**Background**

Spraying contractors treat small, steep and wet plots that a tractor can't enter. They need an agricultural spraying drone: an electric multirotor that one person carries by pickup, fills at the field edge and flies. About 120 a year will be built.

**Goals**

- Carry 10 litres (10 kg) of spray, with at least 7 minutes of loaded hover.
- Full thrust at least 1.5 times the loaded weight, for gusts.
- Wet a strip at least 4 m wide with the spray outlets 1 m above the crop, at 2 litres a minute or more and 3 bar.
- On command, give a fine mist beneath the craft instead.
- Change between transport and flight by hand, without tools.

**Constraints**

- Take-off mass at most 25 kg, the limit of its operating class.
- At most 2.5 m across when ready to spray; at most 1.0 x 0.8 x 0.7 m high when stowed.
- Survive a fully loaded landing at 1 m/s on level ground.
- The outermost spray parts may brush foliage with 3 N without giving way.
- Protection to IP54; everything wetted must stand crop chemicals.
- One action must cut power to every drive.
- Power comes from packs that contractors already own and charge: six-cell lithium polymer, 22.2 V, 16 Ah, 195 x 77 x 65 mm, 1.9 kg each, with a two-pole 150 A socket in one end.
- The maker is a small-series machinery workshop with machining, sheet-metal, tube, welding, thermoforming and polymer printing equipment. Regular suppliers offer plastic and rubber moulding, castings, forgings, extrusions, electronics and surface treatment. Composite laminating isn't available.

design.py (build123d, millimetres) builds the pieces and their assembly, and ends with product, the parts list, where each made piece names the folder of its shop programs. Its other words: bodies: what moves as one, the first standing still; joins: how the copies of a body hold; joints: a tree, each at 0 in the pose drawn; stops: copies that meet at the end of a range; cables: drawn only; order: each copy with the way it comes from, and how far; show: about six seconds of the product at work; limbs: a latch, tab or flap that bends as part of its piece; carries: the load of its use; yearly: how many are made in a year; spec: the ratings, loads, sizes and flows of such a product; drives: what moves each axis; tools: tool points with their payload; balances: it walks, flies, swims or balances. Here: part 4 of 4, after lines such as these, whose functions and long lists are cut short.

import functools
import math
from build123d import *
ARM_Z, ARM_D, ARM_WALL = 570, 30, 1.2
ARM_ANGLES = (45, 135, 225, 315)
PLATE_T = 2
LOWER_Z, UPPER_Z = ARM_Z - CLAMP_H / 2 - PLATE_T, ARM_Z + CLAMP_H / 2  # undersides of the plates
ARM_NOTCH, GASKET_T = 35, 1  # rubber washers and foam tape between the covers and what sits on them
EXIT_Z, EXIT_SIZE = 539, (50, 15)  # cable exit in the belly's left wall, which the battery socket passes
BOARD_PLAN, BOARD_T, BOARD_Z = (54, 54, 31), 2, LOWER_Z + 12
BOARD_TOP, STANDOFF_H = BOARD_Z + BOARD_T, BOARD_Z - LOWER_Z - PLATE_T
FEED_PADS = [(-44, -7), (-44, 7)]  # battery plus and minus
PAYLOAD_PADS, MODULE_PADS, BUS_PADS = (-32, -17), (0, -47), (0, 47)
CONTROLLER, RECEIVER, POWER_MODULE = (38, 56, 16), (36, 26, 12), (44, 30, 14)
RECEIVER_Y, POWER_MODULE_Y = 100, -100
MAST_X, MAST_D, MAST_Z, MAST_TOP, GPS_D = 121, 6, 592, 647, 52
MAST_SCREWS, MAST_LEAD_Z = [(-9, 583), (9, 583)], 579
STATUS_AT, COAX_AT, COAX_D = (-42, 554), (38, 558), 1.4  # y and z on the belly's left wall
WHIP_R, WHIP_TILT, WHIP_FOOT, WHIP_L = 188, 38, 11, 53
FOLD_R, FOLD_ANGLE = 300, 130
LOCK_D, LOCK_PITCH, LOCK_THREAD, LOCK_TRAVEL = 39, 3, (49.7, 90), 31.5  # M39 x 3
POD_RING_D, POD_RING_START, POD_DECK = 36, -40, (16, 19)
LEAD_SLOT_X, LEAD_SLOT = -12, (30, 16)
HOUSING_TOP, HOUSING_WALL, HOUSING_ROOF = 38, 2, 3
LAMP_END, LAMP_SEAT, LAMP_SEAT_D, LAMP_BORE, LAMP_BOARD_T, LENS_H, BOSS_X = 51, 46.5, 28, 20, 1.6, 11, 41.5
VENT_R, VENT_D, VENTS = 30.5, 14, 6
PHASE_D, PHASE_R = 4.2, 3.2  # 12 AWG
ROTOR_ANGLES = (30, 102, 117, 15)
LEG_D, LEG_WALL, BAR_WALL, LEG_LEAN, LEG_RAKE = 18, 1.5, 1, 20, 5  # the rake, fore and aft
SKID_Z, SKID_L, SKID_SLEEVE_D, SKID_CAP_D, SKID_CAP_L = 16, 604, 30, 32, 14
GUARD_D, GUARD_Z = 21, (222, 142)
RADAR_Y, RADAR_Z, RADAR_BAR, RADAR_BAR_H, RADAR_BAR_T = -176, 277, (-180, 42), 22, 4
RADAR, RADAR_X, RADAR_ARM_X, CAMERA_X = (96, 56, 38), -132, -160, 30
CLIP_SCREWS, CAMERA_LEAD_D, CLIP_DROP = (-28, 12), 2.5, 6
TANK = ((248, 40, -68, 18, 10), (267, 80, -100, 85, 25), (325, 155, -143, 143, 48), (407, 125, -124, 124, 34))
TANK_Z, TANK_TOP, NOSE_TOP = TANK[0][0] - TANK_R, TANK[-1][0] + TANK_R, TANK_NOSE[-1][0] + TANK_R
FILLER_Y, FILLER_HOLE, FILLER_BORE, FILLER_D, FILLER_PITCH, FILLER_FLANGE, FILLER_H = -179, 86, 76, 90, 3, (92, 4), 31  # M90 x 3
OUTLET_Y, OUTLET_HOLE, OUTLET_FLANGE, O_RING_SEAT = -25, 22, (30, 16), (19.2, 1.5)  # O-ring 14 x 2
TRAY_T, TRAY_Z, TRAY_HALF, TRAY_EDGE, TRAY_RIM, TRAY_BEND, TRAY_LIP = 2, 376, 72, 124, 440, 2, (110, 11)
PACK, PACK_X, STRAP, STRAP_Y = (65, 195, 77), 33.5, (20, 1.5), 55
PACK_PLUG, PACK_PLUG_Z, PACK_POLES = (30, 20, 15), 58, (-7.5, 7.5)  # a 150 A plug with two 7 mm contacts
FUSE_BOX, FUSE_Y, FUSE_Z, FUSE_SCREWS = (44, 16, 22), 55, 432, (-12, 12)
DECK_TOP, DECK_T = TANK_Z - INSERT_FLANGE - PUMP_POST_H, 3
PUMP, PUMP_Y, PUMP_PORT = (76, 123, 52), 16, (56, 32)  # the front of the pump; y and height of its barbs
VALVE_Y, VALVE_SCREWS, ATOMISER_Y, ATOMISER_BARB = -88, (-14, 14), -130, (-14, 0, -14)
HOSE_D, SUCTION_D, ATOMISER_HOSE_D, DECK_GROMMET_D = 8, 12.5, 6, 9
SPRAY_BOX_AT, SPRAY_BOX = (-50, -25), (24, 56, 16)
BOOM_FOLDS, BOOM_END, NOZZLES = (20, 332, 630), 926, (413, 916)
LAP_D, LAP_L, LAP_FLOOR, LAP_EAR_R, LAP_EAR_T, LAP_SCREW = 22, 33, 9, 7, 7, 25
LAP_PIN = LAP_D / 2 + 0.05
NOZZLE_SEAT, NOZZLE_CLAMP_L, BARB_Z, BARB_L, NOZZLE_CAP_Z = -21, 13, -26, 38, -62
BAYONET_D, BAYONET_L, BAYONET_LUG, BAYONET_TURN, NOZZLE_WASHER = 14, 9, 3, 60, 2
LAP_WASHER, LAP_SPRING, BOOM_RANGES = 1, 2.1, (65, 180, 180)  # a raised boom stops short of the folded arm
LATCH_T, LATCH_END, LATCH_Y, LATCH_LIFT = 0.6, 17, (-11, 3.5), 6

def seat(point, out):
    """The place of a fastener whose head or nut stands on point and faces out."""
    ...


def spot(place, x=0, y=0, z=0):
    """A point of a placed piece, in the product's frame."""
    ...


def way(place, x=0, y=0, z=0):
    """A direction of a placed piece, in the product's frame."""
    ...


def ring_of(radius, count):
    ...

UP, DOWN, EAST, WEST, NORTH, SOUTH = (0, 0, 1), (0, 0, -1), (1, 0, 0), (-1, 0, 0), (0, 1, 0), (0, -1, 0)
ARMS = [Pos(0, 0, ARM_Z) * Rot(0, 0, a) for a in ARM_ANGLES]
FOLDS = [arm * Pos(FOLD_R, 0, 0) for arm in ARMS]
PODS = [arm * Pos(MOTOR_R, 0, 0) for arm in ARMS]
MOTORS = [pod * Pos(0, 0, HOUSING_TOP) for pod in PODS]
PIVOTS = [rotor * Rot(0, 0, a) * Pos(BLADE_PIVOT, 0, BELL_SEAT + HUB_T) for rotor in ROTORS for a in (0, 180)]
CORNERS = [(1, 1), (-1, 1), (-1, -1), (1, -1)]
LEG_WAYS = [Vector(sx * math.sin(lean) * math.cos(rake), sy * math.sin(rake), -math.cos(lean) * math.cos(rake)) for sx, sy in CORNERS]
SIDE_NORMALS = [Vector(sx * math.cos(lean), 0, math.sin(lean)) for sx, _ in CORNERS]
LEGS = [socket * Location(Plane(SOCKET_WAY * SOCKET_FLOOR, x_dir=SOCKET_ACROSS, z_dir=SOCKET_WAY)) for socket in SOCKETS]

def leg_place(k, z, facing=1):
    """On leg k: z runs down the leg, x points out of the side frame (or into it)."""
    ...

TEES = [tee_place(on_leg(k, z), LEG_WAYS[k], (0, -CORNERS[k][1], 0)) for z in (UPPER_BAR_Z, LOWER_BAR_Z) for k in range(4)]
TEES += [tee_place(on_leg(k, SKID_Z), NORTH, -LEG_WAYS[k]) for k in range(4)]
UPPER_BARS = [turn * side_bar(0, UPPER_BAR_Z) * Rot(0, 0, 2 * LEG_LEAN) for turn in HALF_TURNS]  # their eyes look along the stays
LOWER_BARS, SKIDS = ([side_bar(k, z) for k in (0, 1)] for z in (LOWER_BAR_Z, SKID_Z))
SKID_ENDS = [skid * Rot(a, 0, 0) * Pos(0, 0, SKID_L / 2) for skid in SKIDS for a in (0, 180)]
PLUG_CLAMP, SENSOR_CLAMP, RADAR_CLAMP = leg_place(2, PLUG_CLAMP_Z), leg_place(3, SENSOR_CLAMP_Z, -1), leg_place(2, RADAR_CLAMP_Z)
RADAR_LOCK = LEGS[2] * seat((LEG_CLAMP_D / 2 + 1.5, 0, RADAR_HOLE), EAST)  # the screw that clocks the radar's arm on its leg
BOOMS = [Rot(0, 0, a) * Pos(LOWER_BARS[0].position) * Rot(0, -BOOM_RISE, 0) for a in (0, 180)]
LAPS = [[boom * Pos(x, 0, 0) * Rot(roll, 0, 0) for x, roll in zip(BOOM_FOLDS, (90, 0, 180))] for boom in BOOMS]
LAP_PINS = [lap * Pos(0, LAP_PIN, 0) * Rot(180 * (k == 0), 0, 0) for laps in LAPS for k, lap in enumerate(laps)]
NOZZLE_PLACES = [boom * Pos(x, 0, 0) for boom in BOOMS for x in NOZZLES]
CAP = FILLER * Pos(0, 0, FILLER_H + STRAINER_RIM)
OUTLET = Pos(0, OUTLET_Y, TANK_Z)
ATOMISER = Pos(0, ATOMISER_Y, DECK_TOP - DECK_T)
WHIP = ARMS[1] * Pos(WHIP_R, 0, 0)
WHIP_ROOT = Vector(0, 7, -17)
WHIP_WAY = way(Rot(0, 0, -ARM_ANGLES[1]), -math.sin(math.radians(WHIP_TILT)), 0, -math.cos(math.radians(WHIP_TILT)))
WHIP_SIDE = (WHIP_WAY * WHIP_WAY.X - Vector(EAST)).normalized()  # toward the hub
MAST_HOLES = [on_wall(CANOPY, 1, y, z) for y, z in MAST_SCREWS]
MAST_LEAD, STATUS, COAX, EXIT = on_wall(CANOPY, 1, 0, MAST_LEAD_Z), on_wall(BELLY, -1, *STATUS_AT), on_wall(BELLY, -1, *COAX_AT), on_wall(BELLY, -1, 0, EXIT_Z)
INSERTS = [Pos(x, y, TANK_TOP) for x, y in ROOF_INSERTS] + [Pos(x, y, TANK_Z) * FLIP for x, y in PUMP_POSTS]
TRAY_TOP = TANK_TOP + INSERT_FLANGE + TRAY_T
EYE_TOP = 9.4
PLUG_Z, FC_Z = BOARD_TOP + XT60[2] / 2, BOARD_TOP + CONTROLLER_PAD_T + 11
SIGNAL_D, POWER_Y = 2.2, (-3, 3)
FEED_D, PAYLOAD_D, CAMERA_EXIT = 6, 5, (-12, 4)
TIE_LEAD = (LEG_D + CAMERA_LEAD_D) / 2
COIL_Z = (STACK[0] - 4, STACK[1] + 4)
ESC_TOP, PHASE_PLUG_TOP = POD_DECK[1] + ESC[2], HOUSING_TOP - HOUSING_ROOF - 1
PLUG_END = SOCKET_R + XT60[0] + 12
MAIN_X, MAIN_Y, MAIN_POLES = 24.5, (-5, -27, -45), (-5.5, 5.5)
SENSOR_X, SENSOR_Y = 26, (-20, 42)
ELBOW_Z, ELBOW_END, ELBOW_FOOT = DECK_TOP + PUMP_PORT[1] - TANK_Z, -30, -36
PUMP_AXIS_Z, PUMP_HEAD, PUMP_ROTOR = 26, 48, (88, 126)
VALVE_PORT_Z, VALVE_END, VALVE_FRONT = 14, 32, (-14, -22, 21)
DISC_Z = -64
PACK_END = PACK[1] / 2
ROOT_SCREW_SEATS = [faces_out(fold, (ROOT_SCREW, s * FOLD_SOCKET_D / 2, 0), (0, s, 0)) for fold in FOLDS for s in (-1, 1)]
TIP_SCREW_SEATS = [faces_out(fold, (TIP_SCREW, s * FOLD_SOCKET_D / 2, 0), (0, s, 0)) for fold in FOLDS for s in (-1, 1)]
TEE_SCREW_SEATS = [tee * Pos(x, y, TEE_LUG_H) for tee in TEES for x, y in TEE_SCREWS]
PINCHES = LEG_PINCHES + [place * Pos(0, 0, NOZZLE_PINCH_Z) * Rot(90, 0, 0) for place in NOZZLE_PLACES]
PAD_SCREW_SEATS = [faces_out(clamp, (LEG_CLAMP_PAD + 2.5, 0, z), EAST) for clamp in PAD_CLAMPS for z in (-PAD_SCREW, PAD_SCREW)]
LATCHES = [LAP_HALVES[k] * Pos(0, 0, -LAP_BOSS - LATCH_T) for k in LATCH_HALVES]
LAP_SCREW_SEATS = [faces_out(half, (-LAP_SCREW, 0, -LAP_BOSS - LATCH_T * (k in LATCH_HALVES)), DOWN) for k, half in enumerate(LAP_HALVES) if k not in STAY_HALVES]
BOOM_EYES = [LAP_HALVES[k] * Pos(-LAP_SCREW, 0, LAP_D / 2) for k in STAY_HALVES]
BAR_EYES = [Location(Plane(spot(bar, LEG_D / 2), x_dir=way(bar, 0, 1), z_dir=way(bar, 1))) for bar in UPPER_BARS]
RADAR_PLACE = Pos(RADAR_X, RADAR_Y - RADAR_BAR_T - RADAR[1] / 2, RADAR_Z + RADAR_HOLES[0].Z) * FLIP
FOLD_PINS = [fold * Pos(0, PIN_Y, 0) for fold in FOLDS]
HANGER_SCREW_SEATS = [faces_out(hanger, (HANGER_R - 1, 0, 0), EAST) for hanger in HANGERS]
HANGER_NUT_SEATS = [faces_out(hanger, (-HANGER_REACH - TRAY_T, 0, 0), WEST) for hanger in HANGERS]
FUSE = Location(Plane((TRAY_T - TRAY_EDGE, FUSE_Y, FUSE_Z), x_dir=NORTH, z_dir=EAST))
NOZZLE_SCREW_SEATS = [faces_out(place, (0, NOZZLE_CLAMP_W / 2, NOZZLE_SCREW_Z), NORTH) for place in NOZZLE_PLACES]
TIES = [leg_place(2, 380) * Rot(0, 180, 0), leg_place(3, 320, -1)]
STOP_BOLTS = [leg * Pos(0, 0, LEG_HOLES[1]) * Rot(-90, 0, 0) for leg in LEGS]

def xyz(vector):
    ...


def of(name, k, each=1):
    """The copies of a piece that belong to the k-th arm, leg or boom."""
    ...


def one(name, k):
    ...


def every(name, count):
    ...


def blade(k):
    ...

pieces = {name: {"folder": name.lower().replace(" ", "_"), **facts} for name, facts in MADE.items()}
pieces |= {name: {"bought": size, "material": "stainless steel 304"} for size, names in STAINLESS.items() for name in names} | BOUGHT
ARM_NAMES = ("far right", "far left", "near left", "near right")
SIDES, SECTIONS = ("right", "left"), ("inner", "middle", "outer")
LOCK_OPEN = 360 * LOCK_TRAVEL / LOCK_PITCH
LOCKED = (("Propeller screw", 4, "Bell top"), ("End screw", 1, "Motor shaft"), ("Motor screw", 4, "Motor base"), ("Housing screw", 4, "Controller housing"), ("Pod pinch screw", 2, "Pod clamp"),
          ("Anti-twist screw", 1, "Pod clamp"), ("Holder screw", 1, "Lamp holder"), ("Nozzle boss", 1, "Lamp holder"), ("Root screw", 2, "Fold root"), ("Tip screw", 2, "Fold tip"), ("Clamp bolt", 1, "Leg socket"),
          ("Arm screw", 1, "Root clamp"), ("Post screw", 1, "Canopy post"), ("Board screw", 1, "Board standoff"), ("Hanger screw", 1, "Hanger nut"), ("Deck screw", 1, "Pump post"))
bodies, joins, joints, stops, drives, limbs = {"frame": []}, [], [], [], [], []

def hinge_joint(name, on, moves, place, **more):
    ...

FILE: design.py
def stop_at(joint, value, *between):
    stops.append({"joint": joint, "at": value, "between": list(between)})


def stowed(k):
    """Before arm k folds: its sleeve is open and its blades trail along it."""
    name = ARM_NAMES[k]
    return {f"{name} lock": LOCK_OPEN, f"{name} rotor": (ARM_ANGLES[k] + 90 - ROTOR_ANGLES[k]) % 360, f"{name} blade 1": 90, f"{name} blade 2": -90}


for k, name in enumerate(ARM_NAMES):
    arm_body, rotor_body = f"{name} arm", f"{name} bell"
    bodies[arm_body] = [copy for piece, each in (("Fold tip", 1), ("Lock ring", 1), ("Tip screw", 2), ("Outer tube", 1), ("Pod clamp", 1), ("Pod pinch screw", 2), ("Anti-twist screw", 1), ("Controller housing", 1),
                                                 ("Housing screw", 4), ("Speed controller", 1), ("Lamp holder", 1), ("Holder screw", 1), ("Lamp board", 1), ("Lamp lens", 1), ("Nozzle boss", 1), ("Motor base", 1),
                                                 ("Motor screw", 4), ("Phase grommet", 1), ("Phase plug", 1), ("Stator", 1), ("Bearing outer ring", 2), ("Bearing spacer", 1)) for copy in of(piece, k, each)]
    bodies[f"{name} sleeve"] = of("Lock sleeve", k)
    bodies[rotor_body] = [copy for piece, each in (("Motor shaft", 1), ("Bearing inner ring", 2), ("Preload washer", 1), ("End washer", 1), ("End screw", 1), ("Bell top", 1), ("Magnet ring", 1),
                                                   ("Bell ring", 1), ("Propeller hub", 1), ("Propeller cap", 1), ("Propeller screw", 4), ("Blade washer", 4), ("Blade spring", 2), ("Blade bolt", 2),
                                                   ("Pivot washer", 2), ("Blade nut", 2))
                          for copy in of(piece, k, each)]
    joins += [[one(a, k), one(b, k), how] for a, b, how in (
        ("Root clamp", "Inner tube", "clamp"), ("Arm grommet", "Inner tube", "press"), ("Inner tube", "Fold root", "glue"), ("Arm bung", "Inner tube", "press"), ("Outer tube", "Fold tip", "glue"),
        ("Pod clamp", "Outer tube", "clamp"), ("Lamp board", "Lamp holder", "glue"), ("Lamp lens", "Lamp holder", "glue"), ("Stator", "Motor base", "glue"), ("Motor shaft", "Bell top", "press"),
        ("Magnet ring", "Bell top", "glue"), ("Bell ring", "Magnet ring", "glue"), ("Phase grommet", "Controller housing", "press"), ("Leg guard", "Leg", "glue"),
        ("Speed controller", "Pod clamp", "glue"),  # thermal tape
        ("Motor plug", "Motor socket", "press"), ("Phase plug", "Speed controller", "press"))]  # plugs, held by their contact springs
    joins += [[one(piece, k), "Distribution board-1", "solder"] for piece in ("Motor socket", "Motor fuse")]
    joins += [[screw, one(holder, k), "glue"] for piece, each, holder in LOCKED for screw in of(piece, k, each)]  # thread-locker, which a key undoes
    joins += [[copy, one("Motor base", k), "press"] for copy in of("Bearing outer ring", k, 2)]
    hinge_joint(f"{name} fold", "frame", arm_body, FOLD_PINS[k], range=[0, FOLD_ANGLE], after=stowed(k), holds_by=[one("Lock sleeve", k), one("Fold root", k)])
    joints.append({"name": f"{name} lock", "type": "screw", "on": arm_body, "moves": f"{name} sleeve", "at": xyz(spot(FOLDS[k], LOCK_THREAD[0])), "axis": xyz(way(FOLDS[k], 1)),
                   "pitch": LOCK_PITCH, "range": [0, LOCK_OPEN]})
    hinge_joint(f"{name} rotor", arm_body, rotor_body, MOTORS[k])
    for value in (0, FOLD_ANGLE):
        stop_at(f"{name} fold", value, one("Fold tip", k), one("Fold root", k))
    stop_at(f"{name} lock", 0, one("Lock sleeve", k), one("Fold root", k))
    stop_at(f"{name} lock", LOCK_OPEN, one("Lock sleeve", k), one("Tip screw", 2 * k))
    # 150 rpm/V is 0.064 N m/A: 40 A lasting, 64 A peak; 5,500 rpm under load takes 40 V
    drives.append({"joint": f"{name} rotor", "by": [one("Stator", k), one("Magnet ring", k)], "rated": 2.5, "peak": 4.0, "speed": 5500 * 6, "brake": False})
    for j in (2 * k, 2 * k + 1):
        joint = f"{name} blade {j % 2 + 1}"
        bodies[f"{name} wing {j % 2 + 1}"] = [blade(j), one("Blade bush", j)]
        joins.append([blade(j), one("Blade bush", j), "overmould"])
        hinge_joint(joint, rotor_body, f"{name} wing {j % 2 + 1}", PIVOTS[j], range=[-90, 90], holds_by=[one("Blade washer", 2 * j), blade(j)])
        for value in (-90, 90):
            stop_at(joint, value, blade(j), one("Propeller hub", k))

for k, side in enumerate(SIDES):
    halves, screws = [one("Boom bracket", k)] + of("Boom hinge", k, 5), of("Boom screw", k, 4)
    names = ["frame"] + [f"{side} {section} boom" for section in SECTIONS]
    tubes = [one(f"{section.title()} boom", k) for section in SECTIONS]
    fittings = [[screws[0], one("Boom eye", k)], screws[1:3], screws[3:]]
    for j, section in enumerate(SECTIONS):
        own = halves[2 * j + 1:2 * j + 3]
        bodies[names[j + 1]] = [tubes[j], *own, *fittings[j]]
        joins += [[half, tubes[j], "glue"] for half in own]
        bodies[names[j]] += [one(piece, 3 * k + j) for piece in ("Boom bolt", "Boom spring", "Boom nut")] + of("Boom washer", 3 * k + j, 2)
        holders, after = halves[2 * j:2 * j + 2], {f"{side} {later} fold": 180 for later in SECTIONS[j + 1:]}
        if j:
            nozzle = 2 * k + j - 1
            bodies[names[j + 1]] += [one(piece, nozzle) for piece in ("Nozzle clamp", "Nozzle screw", "Nozzle cap", "Nozzle washer", "Boom latch")]
            bodies[names[j + 1]] += [one("Tee nozzle" if j == 1 else "End nozzle", k), one("Pinch screw", 3 + nozzle), one("Pinch nut", 3 + nozzle)]
            joins.append([one("Nozzle clamp", nozzle), tubes[j], "clamp"])
            limbs.append({"name": f"{side} {section} latch", "of": one("Boom latch", nozzle), "box": [[5 - LAP_SCREW, -LAP_D, -1], [LATCH_END + 1, LAP_D, 2]],
                          "at": xyz(spot(LATCHES[nozzle], 5 - LAP_SCREW, 0, LATCH_T / 2)), "axis": xyz(way(LATCHES[nozzle], 0, 1)), "range": [0, LATCH_LIFT]})
            holders, after = [one("Boom latch", nozzle), holders[0]], after | {f"{side} {section} latch": LATCH_LIFT}
        joint = f"{side} {section} fold"
        hinge_joint(joint, names[j], names[j + 1], LAPS[k][j] * Pos(0, LAP_PIN, 0), range=[0, BOOM_RANGES[j]], holds_by=holders, after=after)
        for value in (0, BOOM_RANGES[j]):
            stop_at(joint, value, *halves[2 * j:2 * j + 2])
    bodies[names[-1]].append(one("Boom plug", k))
    joins.append([one("Boom plug", k), tubes[-1], "press"])

bodies |= {"pump shaft": ["Pump rotor-1"], "disc": ["Atomiser disc-1"], "cap": ["Tank cap-1", "Cap vent-1", "Vent nut-1", "Cap gasket-1"]}
hinge_joint("pump", "frame", "pump shaft", seat((0, PUMP_ROTOR[0], DECK_TOP + PUMP_AXIS_Z), NORTH))
hinge_joint("atomiser", "frame", "disc", ATOMISER * Pos(0, 0, DISC_Z))
joints.append({"name": "filler cap", "type": "screw", "on": "frame", "moves": "cap", "at": xyz(CAP.position), "axis": UP, "pitch": FILLER_PITCH, "range": [0, 3240], "comes_out": True})
stop_at("filler cap", 0, "Tank cap-1", "Strainer-1")
drives += [{"joint": "pump", "by": ["Pump-1", "Pump rotor-1"], "rated": 0.12, "peak": 0.2, "speed": 4500 * 6, "brake": False},
           {"joint": "atomiser", "by": ["Atomiser-1", "Atomiser disc-1"], "rated": 0.04, "peak": 0.06, "speed": 10000 * 6, "brake": False}]

SIDE_OF_LEG = (0, 1, 1, 0)
for t in range(len(TEES)):
    rail = one(("Upper bar", "Lower bar", "Skid")[t // 4], SIDE_OF_LEG[t % 4])
    joins += [[one(half, t), held, "clamp"] for half in ("Tee cap", "Tee base") for held in (one("Leg", t % 4), rail)]
for k in range(4):
    joins += [[one("Hanger nut", k), "Battery tray-1", "press"], [one("Skid sleeve", k), one("Skid", k // 2), "glue"], [one("Skid cap", k), one("Skid", k // 2), "press"]]
for k in range(len(INSERTS)):
    joins += [[one("Tank boss", k), "Tank-1", "weld"], [one("Tank insert", k), one("Tank boss", k), "press"]]
joins += [[screw, insert, "glue"] for screw, insert in zip(every("Tank screw", 6), every("Tank insert", 6))]  # thread-locker
joins += [[copy, "Lower plate-1", "glue"] for copy in every("Cowl right", 2) + every("Cowl left", 2)] + [[copy, "Canopy-1", "glue"] for copy in every("Side seal", 2) + every("End seal", 2)]
joins += [[f"{a}-1", f"{b}-1", how] for a, b, how in (
    ("Mast foot", "Canopy", "glue"), ("Mast", "Mast foot", "glue"), ("Satellite antenna", "Mast", "glue"), ("Whip antenna", "Antenna clip", "glue"), ("Cable grommet", "Belly", "snap"),
    ("Coax grommet", "Belly", "snap"), ("Deck grommet", "Pump deck", "snap"), ("Filler neck", "Tank", "weld"), ("Strainer", "Filler neck", "rests"), ("Outlet boss", "Tank", "weld"), ("Cap gasket", "Tank cap", "press"),
    ("Battery plug", "Battery socket", "press"))]  # plugs, held by their contact springs
joins += [[one("Pack plug", k), one("Battery pack", k), "press"] for k in range(2)] + [[one("Cable tie", k), one("Leg", 2 + k), "tie"] for k in range(2)]
TAPED = (("Controller pad", "Distribution board"), ("Flight controller", "Controller pad"), ("Receiver", "Lower plate"), ("Power module", "Lower plate"), ("Lamp tape", "Belly"),
         ("Status lamp", "Lamp tape"))
joins += [[f"{a}-1", f"{b}-1", "glue"] for a, b in TAPED]  # double-sided tape, which peels off for a change
joins += [["Antenna clip-1", "Inner tube-2", "glue"], ["Leg clamp-1", "Leg-3", "clamp"], ["Leg clamp-2", "Leg-4", "clamp"], ["Radar arm-1", "Leg-3", "clamp"]]
joins += [[one("Battery strap", k), held, "tie"] for k in range(2) for held in (*every("Battery pack", 2), "Battery tray-1")]  # shut by hook and loop


# ---- Order of assembly
def put(copies, heading=None, travel=40):
    step = {"put": [copies] if isinstance(copies, str) else copies}
    return step | {"from": xyz(heading), "travel": travel} if heading else step


def drive_in(copies, places, travel=40, facing=1):
    """One step for each fastener, along its own axis."""
    return [put(copy, way(place, z=facing), travel) for copy, place in zip(copies, places)]


def group(name, steps, heading, travel):
    return [{"group": name, "steps": steps}, put("@" + name, heading, travel)]


def motor_steps(k):
    """Both bearings are pressed into the base by their outer rings; the shaft slides through them, and the end screw draws it down onto the wave washer."""
    lower, upper = map(list, zip(of("Bearing outer ring", k, 2), of("Bearing inner ring", k, 2)))
    bell = [put(of("Bell top", k)), put(of("Motor shaft", k), UP, 60), put(of("Magnet ring", k), DOWN), put(of("Bell ring", k), DOWN), put(of("Preload washer", k), DOWN)]
    return [put(of("Motor base", k)), put(upper, DOWN), put(of("Bearing spacer", k), DOWN), put(lower, DOWN), put(of("Stator", k), UP),
            *group(f"bell {k + 1}", bell, UP, 50), put(of("End washer", k), DOWN), put(of("End screw", k), DOWN), put(of("Controller housing", k), DOWN), put(of("Motor screw", k, 4), DOWN),
            put(of("Phase grommet", k), DOWN), put(of("Phase plug", k), DOWN)]


def arm_steps(k):
    out, back, side = way(ARMS[k], 1), way(ARMS[k], -1), way(ARMS[k], 0, 1)
    antenna = [put("Antenna clip-1", back, 140), put("Whip antenna-1", way(WHIP, *WHIP_WAY))] * (k == 1)
    return [put(of("Fold root", k)), put(of("Fold washer", k), out, 15), put(of("Fold tip", k), out, 55), *[put(of(piece, k), UP, 50) for piece in ("Fold bush", "Fold spring", "Fold pin")],
            put(of("Pin washer", k), DOWN), put(of("Pin nut", k), DOWN), put(of("Lock ring", k), out, 60), put(of("Lock sleeve", k), out, 95),
            put(of("Inner tube", k), back), put(of("Outer tube", k), out, 60), put(of("Arm bung", k), back),
            *drive_in(of("Root screw", k, 2), ROOT_SCREW_SEATS[2 * k:]), *drive_in(of("Tip screw", k, 2), TIP_SCREW_SEATS[2 * k:]), *antenna, put(of("Arm grommet", k), back, 80),
            put(of("Pod clamp", k), out, 110), put(of("Anti-twist screw", k), side), put(of("Lamp holder", k), out), put(of("Holder screw", k), side), put(of("Pod pinch screw", k, 2), side), put(of("Lamp board", k), out),
            put(of("Lamp lens", k), out), put(of("Nozzle boss", k), DOWN), put(of("Speed controller", k), UP), *group(f"motor {k + 1}", motor_steps(k), UP, 50), put(of("Housing screw", k, 4), DOWN)]


def propeller_steps(k):
    washers = of("Blade washer", k, 4)
    blades = [step for j in (2 * k, 2 * k + 1) for step in group(f"blade {j + 1}", [put(one("Blade bush", j)), put(blade(j), UP)], UP, 40)]
    steps = [put(of("Propeller hub", k)), put(of("Blade spring", k, 2), UP), put(washers[::2], UP), *blades,
             put(washers[1::2], UP), put(of("Propeller cap", k), UP),
             put(of("Blade bolt", k, 2), UP), put(of("Pivot washer", k, 2), DOWN), put(of("Blade nut", k, 2), DOWN)]
    return [*group(f"propeller {k + 1}", steps, UP, 40), put(of("Propeller screw", k, 4), UP)]


def pinch_steps(k):
    return drive_in(of("Pinch screw", k), [PINCHES[k]]) + drive_in(of("Pinch nut", k), [PINCHES[k]], 8, -1)


def side_frame_steps(k):
    """Each bar takes its inner tee halves on their pegs and is laid against the legs; the skid slides through two finished tees."""
    out, legs, steps = SIDE_NORMALS[k], [j for j in range(4) if SIDE_OF_LEG[j] == k], []
    upper = [put(of("Upper bar", k)), put(of("Bar eye", k), way(UPPER_BARS[k], 1)), put(of("Eye nut", k), way(UPPER_BARS[k], -1))] + [put(one("Tank hanger", j), (0, CORNERS[j][1], 0), 60) for j in legs]
    lower = [put(of("Lower bar", k)), put(of("Boom bracket", k), NORTH, 120), put(of("Bracket screw", k), out)]

    def half(t, facing):
        return one("Tee cap" if way(TEES[t], z=1).dot(out) * facing > 0 else "Tee base", t)

    def screws(t):
        return drive_in(of("Tee screw", t, 2), TEE_SCREW_SEATS[2 * t:], 25)

    for name, bar, tees in (("upper", upper, legs), ("lower", lower, [4 + j for j in legs])):
        steps += group(f"{name} bar {k + 1}", [*bar, put([half(t, -1) for t in tees], -out, 25)], -out, 40)
        for t in tees:
            steps += [put(half(t, 1), out, 25), *screws(t)]
    for j in legs:
        steps += group(f"skid tee {j + 1}", [put(half(8 + j, -1)), put(half(8 + j, 1), out, 25), *screws(8 + j)], LEG_WAYS[j], 40)
    return steps + [put(of("Skid", k), NORTH, 460)] + [put(one(piece, j), way(SKID_ENDS[j], z=1), 180) for piece in ("Skid sleeve", "Skid cap") for j in (2 * k, 2 * k + 1)]


def nozzle_steps(k, j):
    nozzle, out, down = 2 * k + j - 1, way(BOOMS[k], 1), way(BOOMS[k], z=-1)
    cap = group(f"nozzle cap {nozzle + 1}", [put(of("Nozzle cap", nozzle)), put(of("Nozzle washer", nozzle), -down, 15)], down, 20)
    cap[-1]["turn"] = {"at": xyz(NOZZLE_PLACES[nozzle].position), "axis": xyz(down), "angle": BAYONET_TURN}
    return [put(of("Nozzle clamp", nozzle), out, 240), put(one("Tee nozzle" if j == 1 else "End nozzle", k), down), *drive_in(of("Nozzle screw", nozzle), NOZZLE_SCREW_SEATS[nozzle:], 20),
            *pinch_steps(3 + nozzle), *cap]


def boom_steps(k):
    out, back, halves, steps = way(BOOMS[k], 1), way(BOOMS[k], -1), of("Boom hinge", k, 5), []
    screws = list(zip(of("Boom screw", k, 4), LAP_SCREW_SEATS[4 * k:]))
    fittings, latch_screws = [[screws[0], (one("Boom eye", k), BOOM_EYES[k])], [screws[2]], []], [None, screws[1], screws[3]]
    for j, section in enumerate(SECTIONS):
        length, pin = [put(one(f"{section.title()} boom", k)), *(nozzle_steps(k, j) if j else ())], 3 * k + j
        length += [put(half, heading) for half, heading in zip(halves[2 * j:2 * j + 2], (back, out))] + [put(copy, way(place, z=1)) for copy, place in fittings[j]]
        washers = of("Boom washer", pin, 2)
        steps += [*group(f"{SIDES[k]} {section}", length, out, 40), *drive_in([washers[0], one("Boom bolt", pin)], [LAP_PINS[pin]] * 2, 30),
                  *drive_in([washers[1], one("Boom spring", pin), one("Boom nut", pin)], [LAP_PINS[pin]] * 3, 15, -1)]
        if j:
            screw, place = latch_screws[j]
            steps += drive_in([one("Boom latch", 2 * k + j - 1), screw], [place] * 2, 30)
    return steps + [put(of("Boom plug", k), out)]


board_steps = [put("Distribution board-1"), put(every("Motor socket", 4), UP), put(every("Motor fuse", 4), DOWN), put("Controller pad-1", UP), put("Flight controller-1", UP)]
top_steps = [put("Upper plate-1"), put(every("Canopy post", 4), UP), put(every("Post screw", 4), DOWN)]
belly_steps = [put("Belly-1"), put(["Cable grommet-1", "Coax grommet-1"], WEST), put("Lamp tape-1", WEST), put("Status lamp-1", WEST)]
cap_steps = [put("Tank cap-1"), put("Cap vent-1", UP), put("Vent nut-1", DOWN), put("Cap gasket-1", DOWN)]
canopy_steps = [put("Canopy-1"), put(every("Side seal", 2) + every("End seal", 2), DOWN), put("Mast foot-1", EAST), *drive_in(every("Mast screw", 2), MAST_HOLES, 20, -1), put("Mast-1", UP), put("Satellite antenna-1", UP)]
deck_steps = [put("Pump deck-1"), put("Deck grommet-1", UP), put(["Pump-1", "Pump rotor-1"], UP), put(["Spray valve-1", "Spray controller-1"], UP), put(every("Unit screw", 8), DOWN),
              put(["Atomiser-1", "Atomiser disc-1"], DOWN), put("Atomiser screw-1", UP)]
tray_steps = [put("Battery tray-1"), *drive_in(every("Hanger nut", 4), HANGER_NUT_SEATS, 10), put("Main fuse-1", EAST, 15), put(every("Fuse screw", 2), WEST, 15),
              {"put": every("Battery strap", 2), "in_place": "threaded"}]
tank_steps = [put("Tank-1"), put("Filler neck-1", UP), put("Outlet boss-1", DOWN), *drive_in(every("Tank boss", len(INSERTS)), INSERTS, 25), *drive_in(every("Tank insert", len(INSERTS)), INSERTS, 15),
              put("Outlet seal-1", DOWN), put("Outlet filter-1", DOWN), put(every("Pump post", 4), DOWN),
              *group("pump deck", deck_steps, DOWN, 70), put(every("Deck screw", 4), DOWN), *group("tray", tray_steps, UP, 60), put(every("Tank screw", 6), UP)]
radar_steps = [put("Radar arm-1"), put("Radar bar-1", SOUTH, 15), put(every("Radar bar screw", 2), SOUTH), put(["Radar-1", "Camera-1"], SOUTH, 15), put(every("Radar screw", 3), NORTH, 12),
               put(every("Lead clip", 2), SOUTH, 15), put(every("Clip screw", 2), SOUTH, 15)]
order = [put("Lower plate-1"), put(every("Board standoff", 4), UP), put(every("Standoff nut", 4), DOWN), put(every("Leg socket", 4), DOWN), put(every("Socket screw", 4), DOWN),
         put(every("Socket nut", 4), UP), *group("board", board_steps, UP, 40), put(every("Board screw", 4), UP), put(["Receiver-1", "Power module-1"], UP), put(every("Root clamp", 4), UP, 60),
         put(every("Cowl right", 2) + every("Cowl left", 2), UP)]
for k in range(4):
    order += [*group(f"arm {k + 1}", arm_steps(k), way(ARMS[k], 1), 80), put(of("Arm screw", k), UP), {"put": of("Motor plug", k), "path": [xyz(way(ARMS[k], 1) * 8), [0, 0, 45]]}]
order += [*group("top", top_steps, UP, 40), put(every("Clamp bolt", 16), UP, 65), put(every("Clamp nut", 12), DOWN, 15)]
for k in range(4):
    order += [put(of("Leg", k), LEG_WAYS[k], 50), put(of("Leg bolt", k), way(LEGS[k], 1), 35), put(of("Leg nut", k), way(LEGS[k], -1), 10)]
order += [*group("belly", belly_steps, DOWN, 580), put(of("Sealing washer", 1, 4), DOWN), put(every("Belly screw", 4), DOWN)]
order += [put("Leg clamp-1", LEG_WAYS[2], 530), put("Leg clamp-2", LEG_WAYS[3], 330), *group("radar", radar_steps, LEG_WAYS[2], 350), *drive_in(["Radar arm screw-1"], [RADAR_LOCK], 15),
          *pinch_steps(0), *pinch_steps(1), *pinch_steps(2), put("Battery socket-1", way(PLUG_CLAMP, 1)), put("Flow sensor-1", way(SENSOR_CLAMP, 1)), *drive_in(every("Pad screw", 4), PAD_SCREW_SEATS, 20),
          *[put(of("Leg guard", k), LEG_WAYS[k], 230) for k in range(4)], *drive_in(every("Stop bolt", 4), STOP_BOLTS, 30), *drive_in(every("Stop nut", 4), STOP_BOLTS, 10, -1),
          *side_frame_steps(0), *side_frame_steps(1),
          *group("tank", tank_steps, NORTH, 500), *drive_in(every("Hanger screw", 4), HANGER_SCREW_SEATS), {"put": ["Strainer-1"], "path": [[0, 0, 73], [0, -120, 0]]}, *group("cap", cap_steps, UP, 40),
          *boom_steps(0), *boom_steps(1), {"put": every("Cable tie", 2), "in_place": "tied"},
          *[{"put": of("Battery pack", k), "path": [[0, 0, TRAY_LIP[1]], [0, 260, 0]]} for k in range(2)], put(every("Pack plug", 2), NORTH, 20),
          *group("canopy", canopy_steps, UP, 70), put(of("Sealing washer", 0, 4), UP), put(every("Thumb screw", 4), UP), *[step for k in range(4) for step in propeller_steps(k)], put("Battery plug-1", way(PLUG_CLAMP, 0, -1))]


# ---- Cables and hoses
def cable(d, finish, *corners):
    """A run through corners, each a point on the frame or (body, point), rounded to 3.2 diameters or more."""
    names, points = zip(*[(c[0], Vector(c[1])) if isinstance(c[0] if isinstance(c, tuple) else c, str) else ("frame", Vector(c)) for c in corners])
    runs = [b - a for a, b in zip(points, points[1:])]
    ways = [run.normalized() for run in runs]
    through = [[names[0], xyz(points[0]), xyz(ways[0])]]
    for k in range(1, len(runs)):
        turn = math.radians(ways[k - 1].get_angle(ways[k]))
        cut = max(3.2 * d * math.tan(turn / 2), min(runs[k - 1].length / 3, runs[k].length / 3, 8 * d) if turn < 1 else 0)
        for point, heading in ((points[k] - ways[k - 1] * cut, ways[k - 1]), (points[k] + ways[k] * cut, ways[k])):
            if (point - Vector(through[-1][1])).length > 1.5:
                through.append([names[k], xyz(point), xyz(heading)])
    if (points[-1] - Vector(through[-1][1])).length < 1.5:
        through.pop()
    return {"d": d, "finish": finish, "through": through + [[names[-1], xyz(points[-1]), xyz(ways[-1])]]}


RED, DARK, ORANGE, AMBER = "#b01c22 rubber", "black rubber", "#ff7a26 plastic", "#e8a520 plastic"
FC_X, FC_Y = CONTROLLER[0] / 2, CONTROLLER[1] / 2
PLATE_TOP, BOX_Z, BOX_TOP, PORT_Z = LOWER_Z + PLATE_T, DECK_TOP + 8, DECK_TOP + SPRAY_BOX[2], DECK_TOP + PUMP_PORT[1]
VALVE_Z = DECK_TOP + VALVE_PORT_Z
WAVE = 34  # half a wave of the slack that an arm's leads give up when it folds

def arm_lead(k, y, z, start, end):
    """A lead through arm k lies in waves on both sides of the fold, which draws 42 mm of it. The braided sleeve round the three is left out"""
    arm, body = ARMS[k], f"{ARM_NAMES[k]} arm"
    inner, outer = ([spot(arm, first + WAVE * j, y, z + 10.5 * (-1) ** j * (0 < j < count)) for j in range(count + 1)] for first, count in ((start, 4), (FOLD_R + 46, 8)))
    return [*inner, *[(body, p) for p in (*outer, spot(PODS[k], end, y, z), spot(PODS[k], end, y, POD_DECK[1]))]]


cables = []
for k, name in enumerate(ARM_NAMES):
    arm, pod, body, (sx, sy) = ARMS[k], PODS[k], f"{name} arm", CORNERS[k]
    for y, colour in zip(POWER_Y, (RED, DARK)):
        cables.append(cable(PHASE_D, colour, spot(arm, PLUG_END, y, PLUG_Z - ARM_Z), spot(arm, 108, y, PLUG_Z - ARM_Z), *arm_lead(k, y, -2, 132, LEAD_SLOT_X)))
    cables.append(cable(SIGNAL_D, "white plastic", (sx * FC_X, sy * 24, FC_Z), (sx * 26, sy * 24, FC_Z), spot(arm, 66, 0, FC_Z - ARM_Z), spot(arm, 108, 0, FC_Z - ARM_Z), *arm_lead(k, 0, 2.5, 132, LEAD_SLOT_X - 7)))
    cables.append(cable(2, DARK, *[(body, spot(pod, *p)) for p in ((-3, 0, POD_DECK[1]), (-3, 0, 0), (LAMP_SEAT, 0, 0))]))
    for (x, y), colour in zip(ring_of(PHASE_R, 3), (RED, DARK, "#2458c8 rubber")):
        cables.append(cable(PHASE_D, colour, (body, spot(pod, x - VENT_R, y, PHASE_PLUG_TOP)), (body, spot(pod, x - VENT_R, y, HOUSING_TOP + COIL_Z[0]))))
for (x, y), pole, colour in zip(FEED_PADS, MAIN_POLES, (RED, DARK)):
    cables.append(cable(FEED_D, colour, (x, y, BOARD_Z), (x, y, EXIT_Z), (-139, y, EXIT_Z), spot(PLUG_CLAMP, MAIN_X, 78 + y, pole), spot(PLUG_CLAMP, MAIN_X, MAIN_Y[0], pole)))
LEAD_Z, POLE_Y, POLE_Z, FUSE_X = TRAY_TOP + FEED_D / 2 + 0.5, PACK_END + PACK_PLUG[1], TRAY_Z + TRAY_T + PACK_PLUG_Z, spot(FUSE, z=FUSE_BOX[2] / 2).X
INNER_POLE, OUTER_POLE = (PACK_X + pole for pole in PACK_POLES)
CLIP_Y, CLIP_Z, CAMERA_WAY = RADAR_Y - RADAR_BAR_T - CAMERA_LEAD_D / 2 - 1, RADAR_Z - CLIP_DROP, spot(EXIT, *CAMERA_EXIT)
cables += [
    # The harness stays on the craft: plus through the fuse, minus, and the link that puts the packs in series
    cable(FEED_D, RED, spot(PLUG_CLAMP, MAIN_X, MAIN_Y[2], MAIN_POLES[0]), spot(PLUG_CLAMP, MAIN_X, -78, MAIN_POLES[0]), (-165, -156, FUSE_Z), (FUSE_X, -128, FUSE_Z), (FUSE_X, FUSE_Y - FUSE_BOX[0] / 2, FUSE_Z)),
    cable(FEED_D, RED, (FUSE_X, FUSE_Y + FUSE_BOX[0] / 2, FUSE_Z), (FUSE_X, POLE_Y + 30, FUSE_Z), (OUTER_POLE, POLE_Y + 30, POLE_Z), (OUTER_POLE, POLE_Y, POLE_Z)),
    cable(FEED_D, DARK, spot(PLUG_CLAMP, MAIN_X, MAIN_Y[2], MAIN_POLES[1]), spot(PLUG_CLAMP, MAIN_X, -67, MAIN_POLES[1]), (-160, -143, LEAD_Z), (-88, -116, LEAD_Z), (-88, POLE_Y + 21, LEAD_Z),
          (-OUTER_POLE, POLE_Y + 21, POLE_Z), (-OUTER_POLE, POLE_Y, POLE_Z)),
    cable(FEED_D, RED, (-INNER_POLE, POLE_Y, POLE_Z), (-INNER_POLE, POLE_Y + 21, POLE_Z), (INNER_POLE, POLE_Y + 21, POLE_Z), (INNER_POLE, POLE_Y, POLE_Z)),
    cable(3.5, DARK, (*MODULE_PADS, BOARD_TOP), (*MODULE_PADS, 583), (0, POWER_MODULE_Y + 6, 583), (0, POWER_MODULE_Y + 6, PLATE_TOP + POWER_MODULE[2])),
    cable(2.5, DARK, (10, POWER_MODULE_Y, PLATE_TOP + POWER_MODULE[2]), (10, POWER_MODULE_Y, FC_Z), (10, -FC_Y, FC_Z)),
    cable(2.5, DARK, (10, RECEIVER_Y, PLATE_TOP + RECEIVER[2]), (10, RECEIVER_Y, FC_Z), (10, FC_Y, FC_Z)),
    cable(2.2, "white plastic", (*BUS_PADS, BOARD_TOP), (*BUS_PADS, FC_Z), (0, FC_Y, FC_Z)),
    cable(2, DARK, (FC_X, 0, FC_Z + 2), *[(x, y, MAST_LEAD_Z) for x, y in ((48, 0), (48, 24), (66, 24), (66, -28), (84, -28), (84, 0), (MAST_X, 0))], (MAST_X, 0, MAST_TOP + 4)),  # its loop lets the canopy lift
    cable(2, DARK, (-FC_X, -4, FC_Z + 2), (-70, -4, FC_Z + 2), (-96, *STATUS_AT), spot(STATUS, z=GASKET_T)),
    cable(COAX_D, DARK, (-RECEIVER[0] / 2, RECEIVER_Y - 6, 552), (-28, RECEIVER_Y - 6, 552), (-28, 68, 552), (-72, 24, 552), (-88, 26, 554), (-100, *COAX_AT), (-126, *COAX_AT), (-128, 84, 548),
          *[spot(WHIP, *(WHIP_ROOT + WHIP_WAY * along + WHIP_SIDE * aside)) for along, aside in ((5, 18), (5, 0), (WHIP_FOOT, 0))]),
    cable(PAYLOAD_D, DARK, (*PAYLOAD_PADS, BOARD_Z), (*PAYLOAD_PADS, EXIT_Z), (-132, PAYLOAD_PADS[1], EXIT_Z), (-132, -40, 480), (-164, -44, 436), (-192, -46, 330), (-165, -46, 275), (-95, -46, BOX_Z), (-62, -46, BOX_Z)),
    cable(3.5, DARK, (-50, 3, BOX_Z), (-50, 62, BOX_Z), (-50, 100, DECK_TOP + PUMP_AXIS_Z), (-23, 100, DECK_TOP + PUMP_AXIS_Z)),
    cable(2.5, DARK, (-44, -46, BOX_TOP), (-44, -46, 220), (-44, VALVE_Y, 220), (-11, VALVE_Y, 220)),
    cable(3, DARK, (-56, -53, DECK_TOP + 5), (-56, -112, DECK_TOP + 5), (-45, ATOMISER_Y, 142), (-19, ATOMISER_Y, 142)),
    cable(2.2, DARK, (-38, OUTLET_Y, BOX_Z), (0, OUTLET_Y, BOX_Z), (0, OUTLET_Y, TANK_Z + ELBOW_FOOT)),
    cable(2.5, DARK, (-38, -10, BOX_Z), (70, -10, BOX_Z), (120, -50, 255),
          *[spot(TIES[1], *p) for p in ((5, 44, 18), (-30, 24, 18), (-36, TIE_LEAD, -28), (0, TIE_LEAD, -28), (0, TIE_LEAD, 11))], spot(SENSOR_CLAMP, SENSOR_X, 18, -22), spot(SENSOR_CLAMP, SENSOR_X, 18, -12)),
    cable(3, DARK, (-56, -44, BOX_TOP), (-56, -44, 226), (-72, -150, 240), (-72, RADAR_PLACE.position.Y, 246), (-72, RADAR_PLACE.position.Y, RADAR_Z), (RADAR_X + RADAR[0] / 2, RADAR_PLACE.position.Y, RADAR_Z)),
    cable(CAMERA_LEAD_D, DARK, (CAMERA_X - 10, CLIP_Y, CLIP_Z), (-66, CLIP_Y, CLIP_Z), (-66, CLIP_Y, 250), (-130, -130, 248), (-196, -62, 282), (-222, -70, 308), (-212, -72, 348),
          *[spot(TIES[0], 0, TIE_LEAD, z) for z in (-22, 14)], (-166, -54, 436), (-134, -48, 480), (-134, CAMERA_WAY.Y, CAMERA_WAY.Z), (-72, CAMERA_WAY.Y, CAMERA_WAY.Z), (-62, 6, 555),
          (-48, 36, 555), (-24, 64, 555), (-28, RECEIVER_Y + 6, 555), (-RECEIVER[0] / 2, RECEIVER_Y + 6, 555)),
    # Hoses: tank, pump, flow sensor, valve, atomiser
    cable(SUCTION_D, AMBER, (ELBOW_END, OUTLET_Y, PORT_Z), (-148, OUTLET_Y, PORT_Z), (-148, PUMP_PORT[0], PORT_Z), (-PUMP[0] / 2, PUMP_PORT[0], PORT_Z)),
    cable(HOSE_D, AMBER, (PUMP[0] / 2, PUMP_PORT[0], PORT_Z), (125, PUMP_PORT[0], PORT_Z), spot(SENSOR_CLAMP, SENSOR_X, 100), spot(SENSOR_CLAMP, SENSOR_X, SENSOR_Y[1])),
    cable(HOSE_D, AMBER, spot(SENSOR_CLAMP, SENSOR_X, SENSOR_Y[0]), spot(SENSOR_CLAMP, SENSOR_X, -58), (120, -135, 220), (80, VALVE_Y - 8, VALVE_Z), (VALVE_END, VALVE_Y - 8, VALVE_Z)),
    cable(ATOMISER_HOSE_D, ORANGE, (VALVE_FRONT[0], VALVE_Y + VALVE_FRONT[1], DECK_TOP + VALVE_FRONT[2]), (VALVE_FRONT[0], ATOMISER_Y, DECK_TOP + VALVE_FRONT[2]), spot(ATOMISER, *ATOMISER_BARB)),
]
HOSE_SAGS = [((170, -18, -80), (320, -6, BARB_Z - 8)), ((90, 22, -14), (290, 20, BARB_Z + 6))]  # the right hose hangs low, the left runs behind its boom
HOSE_DIPS = [(), ((-165, -10, 192),)]
for k, side in enumerate(SIDES):
    boom, sx, (inner, middle, outer) = BOOMS[k], 1 - 2 * k, [f"{side} {section} boom" for section in SECTIONS]
    sag, rise = [(x, y * (1 if k == 0 else -1), z) for x, y, z in HOSE_SAGS[k]]
    cables += [
        cable(HOSE_D, ORANGE, (sx * VALVE_END, VALVE_Y + 8, VALVE_Z), (sx * 110, VALVE_Y + 8, VALVE_Z), *HOSE_DIPS[k], (sx * 215, -36 + 66 * k, 232), (inner, spot(boom, *sag)), (inner, spot(boom, *rise)),
              (middle, spot(boom, NOZZLES[0] - BARB_L - 22, 0, BARB_Z)), (middle, spot(boom, NOZZLES[0] - BARB_L, 0, BARB_Z))),
        cable(HOSE_D, ORANGE, *[(middle, spot(boom, *p)) for p in ((NOZZLES[0] + BARB_L, 0, BARB_Z), (NOZZLES[0] + 80, 0, BARB_Z), (BOOM_FOLDS[2] - 10, 0, BARB_Z - 18))],
              *[(outer, spot(boom, *p)) for p in ((NOZZLES[1] - 100, 0, BARB_Z), (NOZZLES[1] - BARB_L, 0, BARB_Z))]),
        cable(1.5, "steel", spot(BAR_EYES[k], z=EYE_TOP), (inner, spot(BOOM_EYES[k], z=EYE_TOP))),  # stay
    ]

# A cord runs from the right side bar, outside the near leg, to the skid's toe
cables.append(cable(2, RED, spot(LOWER_BARS[0], LEG_D / 2, 0, -45), spot(leg_place(3, 202), GUARD_D / 2 + 3), spot(SKIDS[0], SKID_SLEEVE_D / 2, 0, -230)))

SPIN = 1440
spinning = {f"{name} rotor": SPIN * (1 - 2 * (k % 2)) for k, name in enumerate(ARM_NAMES)}
parked = {joint: value + spinning.get(joint, 0) for k in range(4) for joint, value in stowed(k).items()}

product = {
    "name": "Crop-spraying quadcopter",
    "yearly": 120,
    "pieces": pieces,
    "bodies": bodies,
    "joins": joins,
    "joints": joints,
    "stops": stops,
    "limbs": limbs,
    "drives": drives,
    "tools": [{"on": "Tank-1", "at": [0, 0, TANK[2][0]], "payload_kg": 10}],
    "balances": True,  # it flies
    # Rails:
    #   44.4 V, 96 A hovering, 230 A for seconds: two packs, each with its own 150 A plug, a link between them and a slow 150 A fuse in the plus lead; battery plug and socket, 8 AWG feed, distribution board.
    #     Pulling the plug cuts every drive.
    #   44.4 V, 23 A hovering and 57 A peak to each speed controller: 80 A board fuse, XT60 socket and plug, 12 AWG pair through the arm; phase plug and three 12 AWG leads to the stator; 5 V to the lamp board.
    #   44.4 V, 4 A fused, with CAN: payload cable to the spray controller, which has a lead each to pump, atomiser, valve, flow sensor, empty-tank sensor and radar.
    #   44.4 V, 1 A fused: power module, whose 5 V 3 A feeds the flight controller and through it receiver, satellite antenna and status lamp.
    #   The receiver is the air unit of the radio link: it feeds the camera, and sends its video and the flight controller's telemetry by the whip antenna.
    #   The flight controller commands each speed controller by a white lead through the arm, and the spray controller by CAN across the board. One switch on the transmitter disarms the motors and turns off pump and atomiser.
    "cables": cables,
    "order": order,
    "show": [
        {"move": spinning | {"pump": 2 * SPIN, "atomiser": 3 * SPIN}, "seconds": 3.2, "steady": True},
        {"move": parked | {limb["name"]: LATCH_LIFT for limb in limbs}, "seconds": 0.6},
        {"move": {f"{side} outer fold": 180 for side in SIDES}, "seconds": 0.7},
        {"move": {f"{side} middle fold": 180 for side in SIDES}, "seconds": 0.7},
        {"move": {f"{name} fold": FOLD_ANGLE for name in ARM_NAMES} | {f"{side} inner fold": BOOM_RANGES[0] for side in SIDES} | {limb["name"]: 0 for limb in limbs}, "seconds": 1.2},
    ],
    "carries": [{"on": ["Tank-1"], "newtons": 100}],
    "spec": {
        "grams": 15000,
        "volts": 44.4,
        "ip": 54,
        "loads": [{"on": one("Controller housing", k), "newtons": 120, "way": UP, "at": xyz(MOTORS[k].position)} for k in range(4)],  # full thrust
        "flows": [{"of": "water", "bar": 0.02, "in": xyz(spot(OUTLET, z=-1)), "out": [ELBOW_END + 2, OUTLET_Y, PORT_Z], "bore": 5},
                  {"of": "water", "bar": 3, "in": xyz(spot(NOZZLE_PLACES[1], 2 - BARB_L, 0, BARB_Z)), "out": xyz(spot(NOZZLE_PLACES[1], z=NOZZLE_CAP_Z - 20)), "bore": 4}],
    },
}
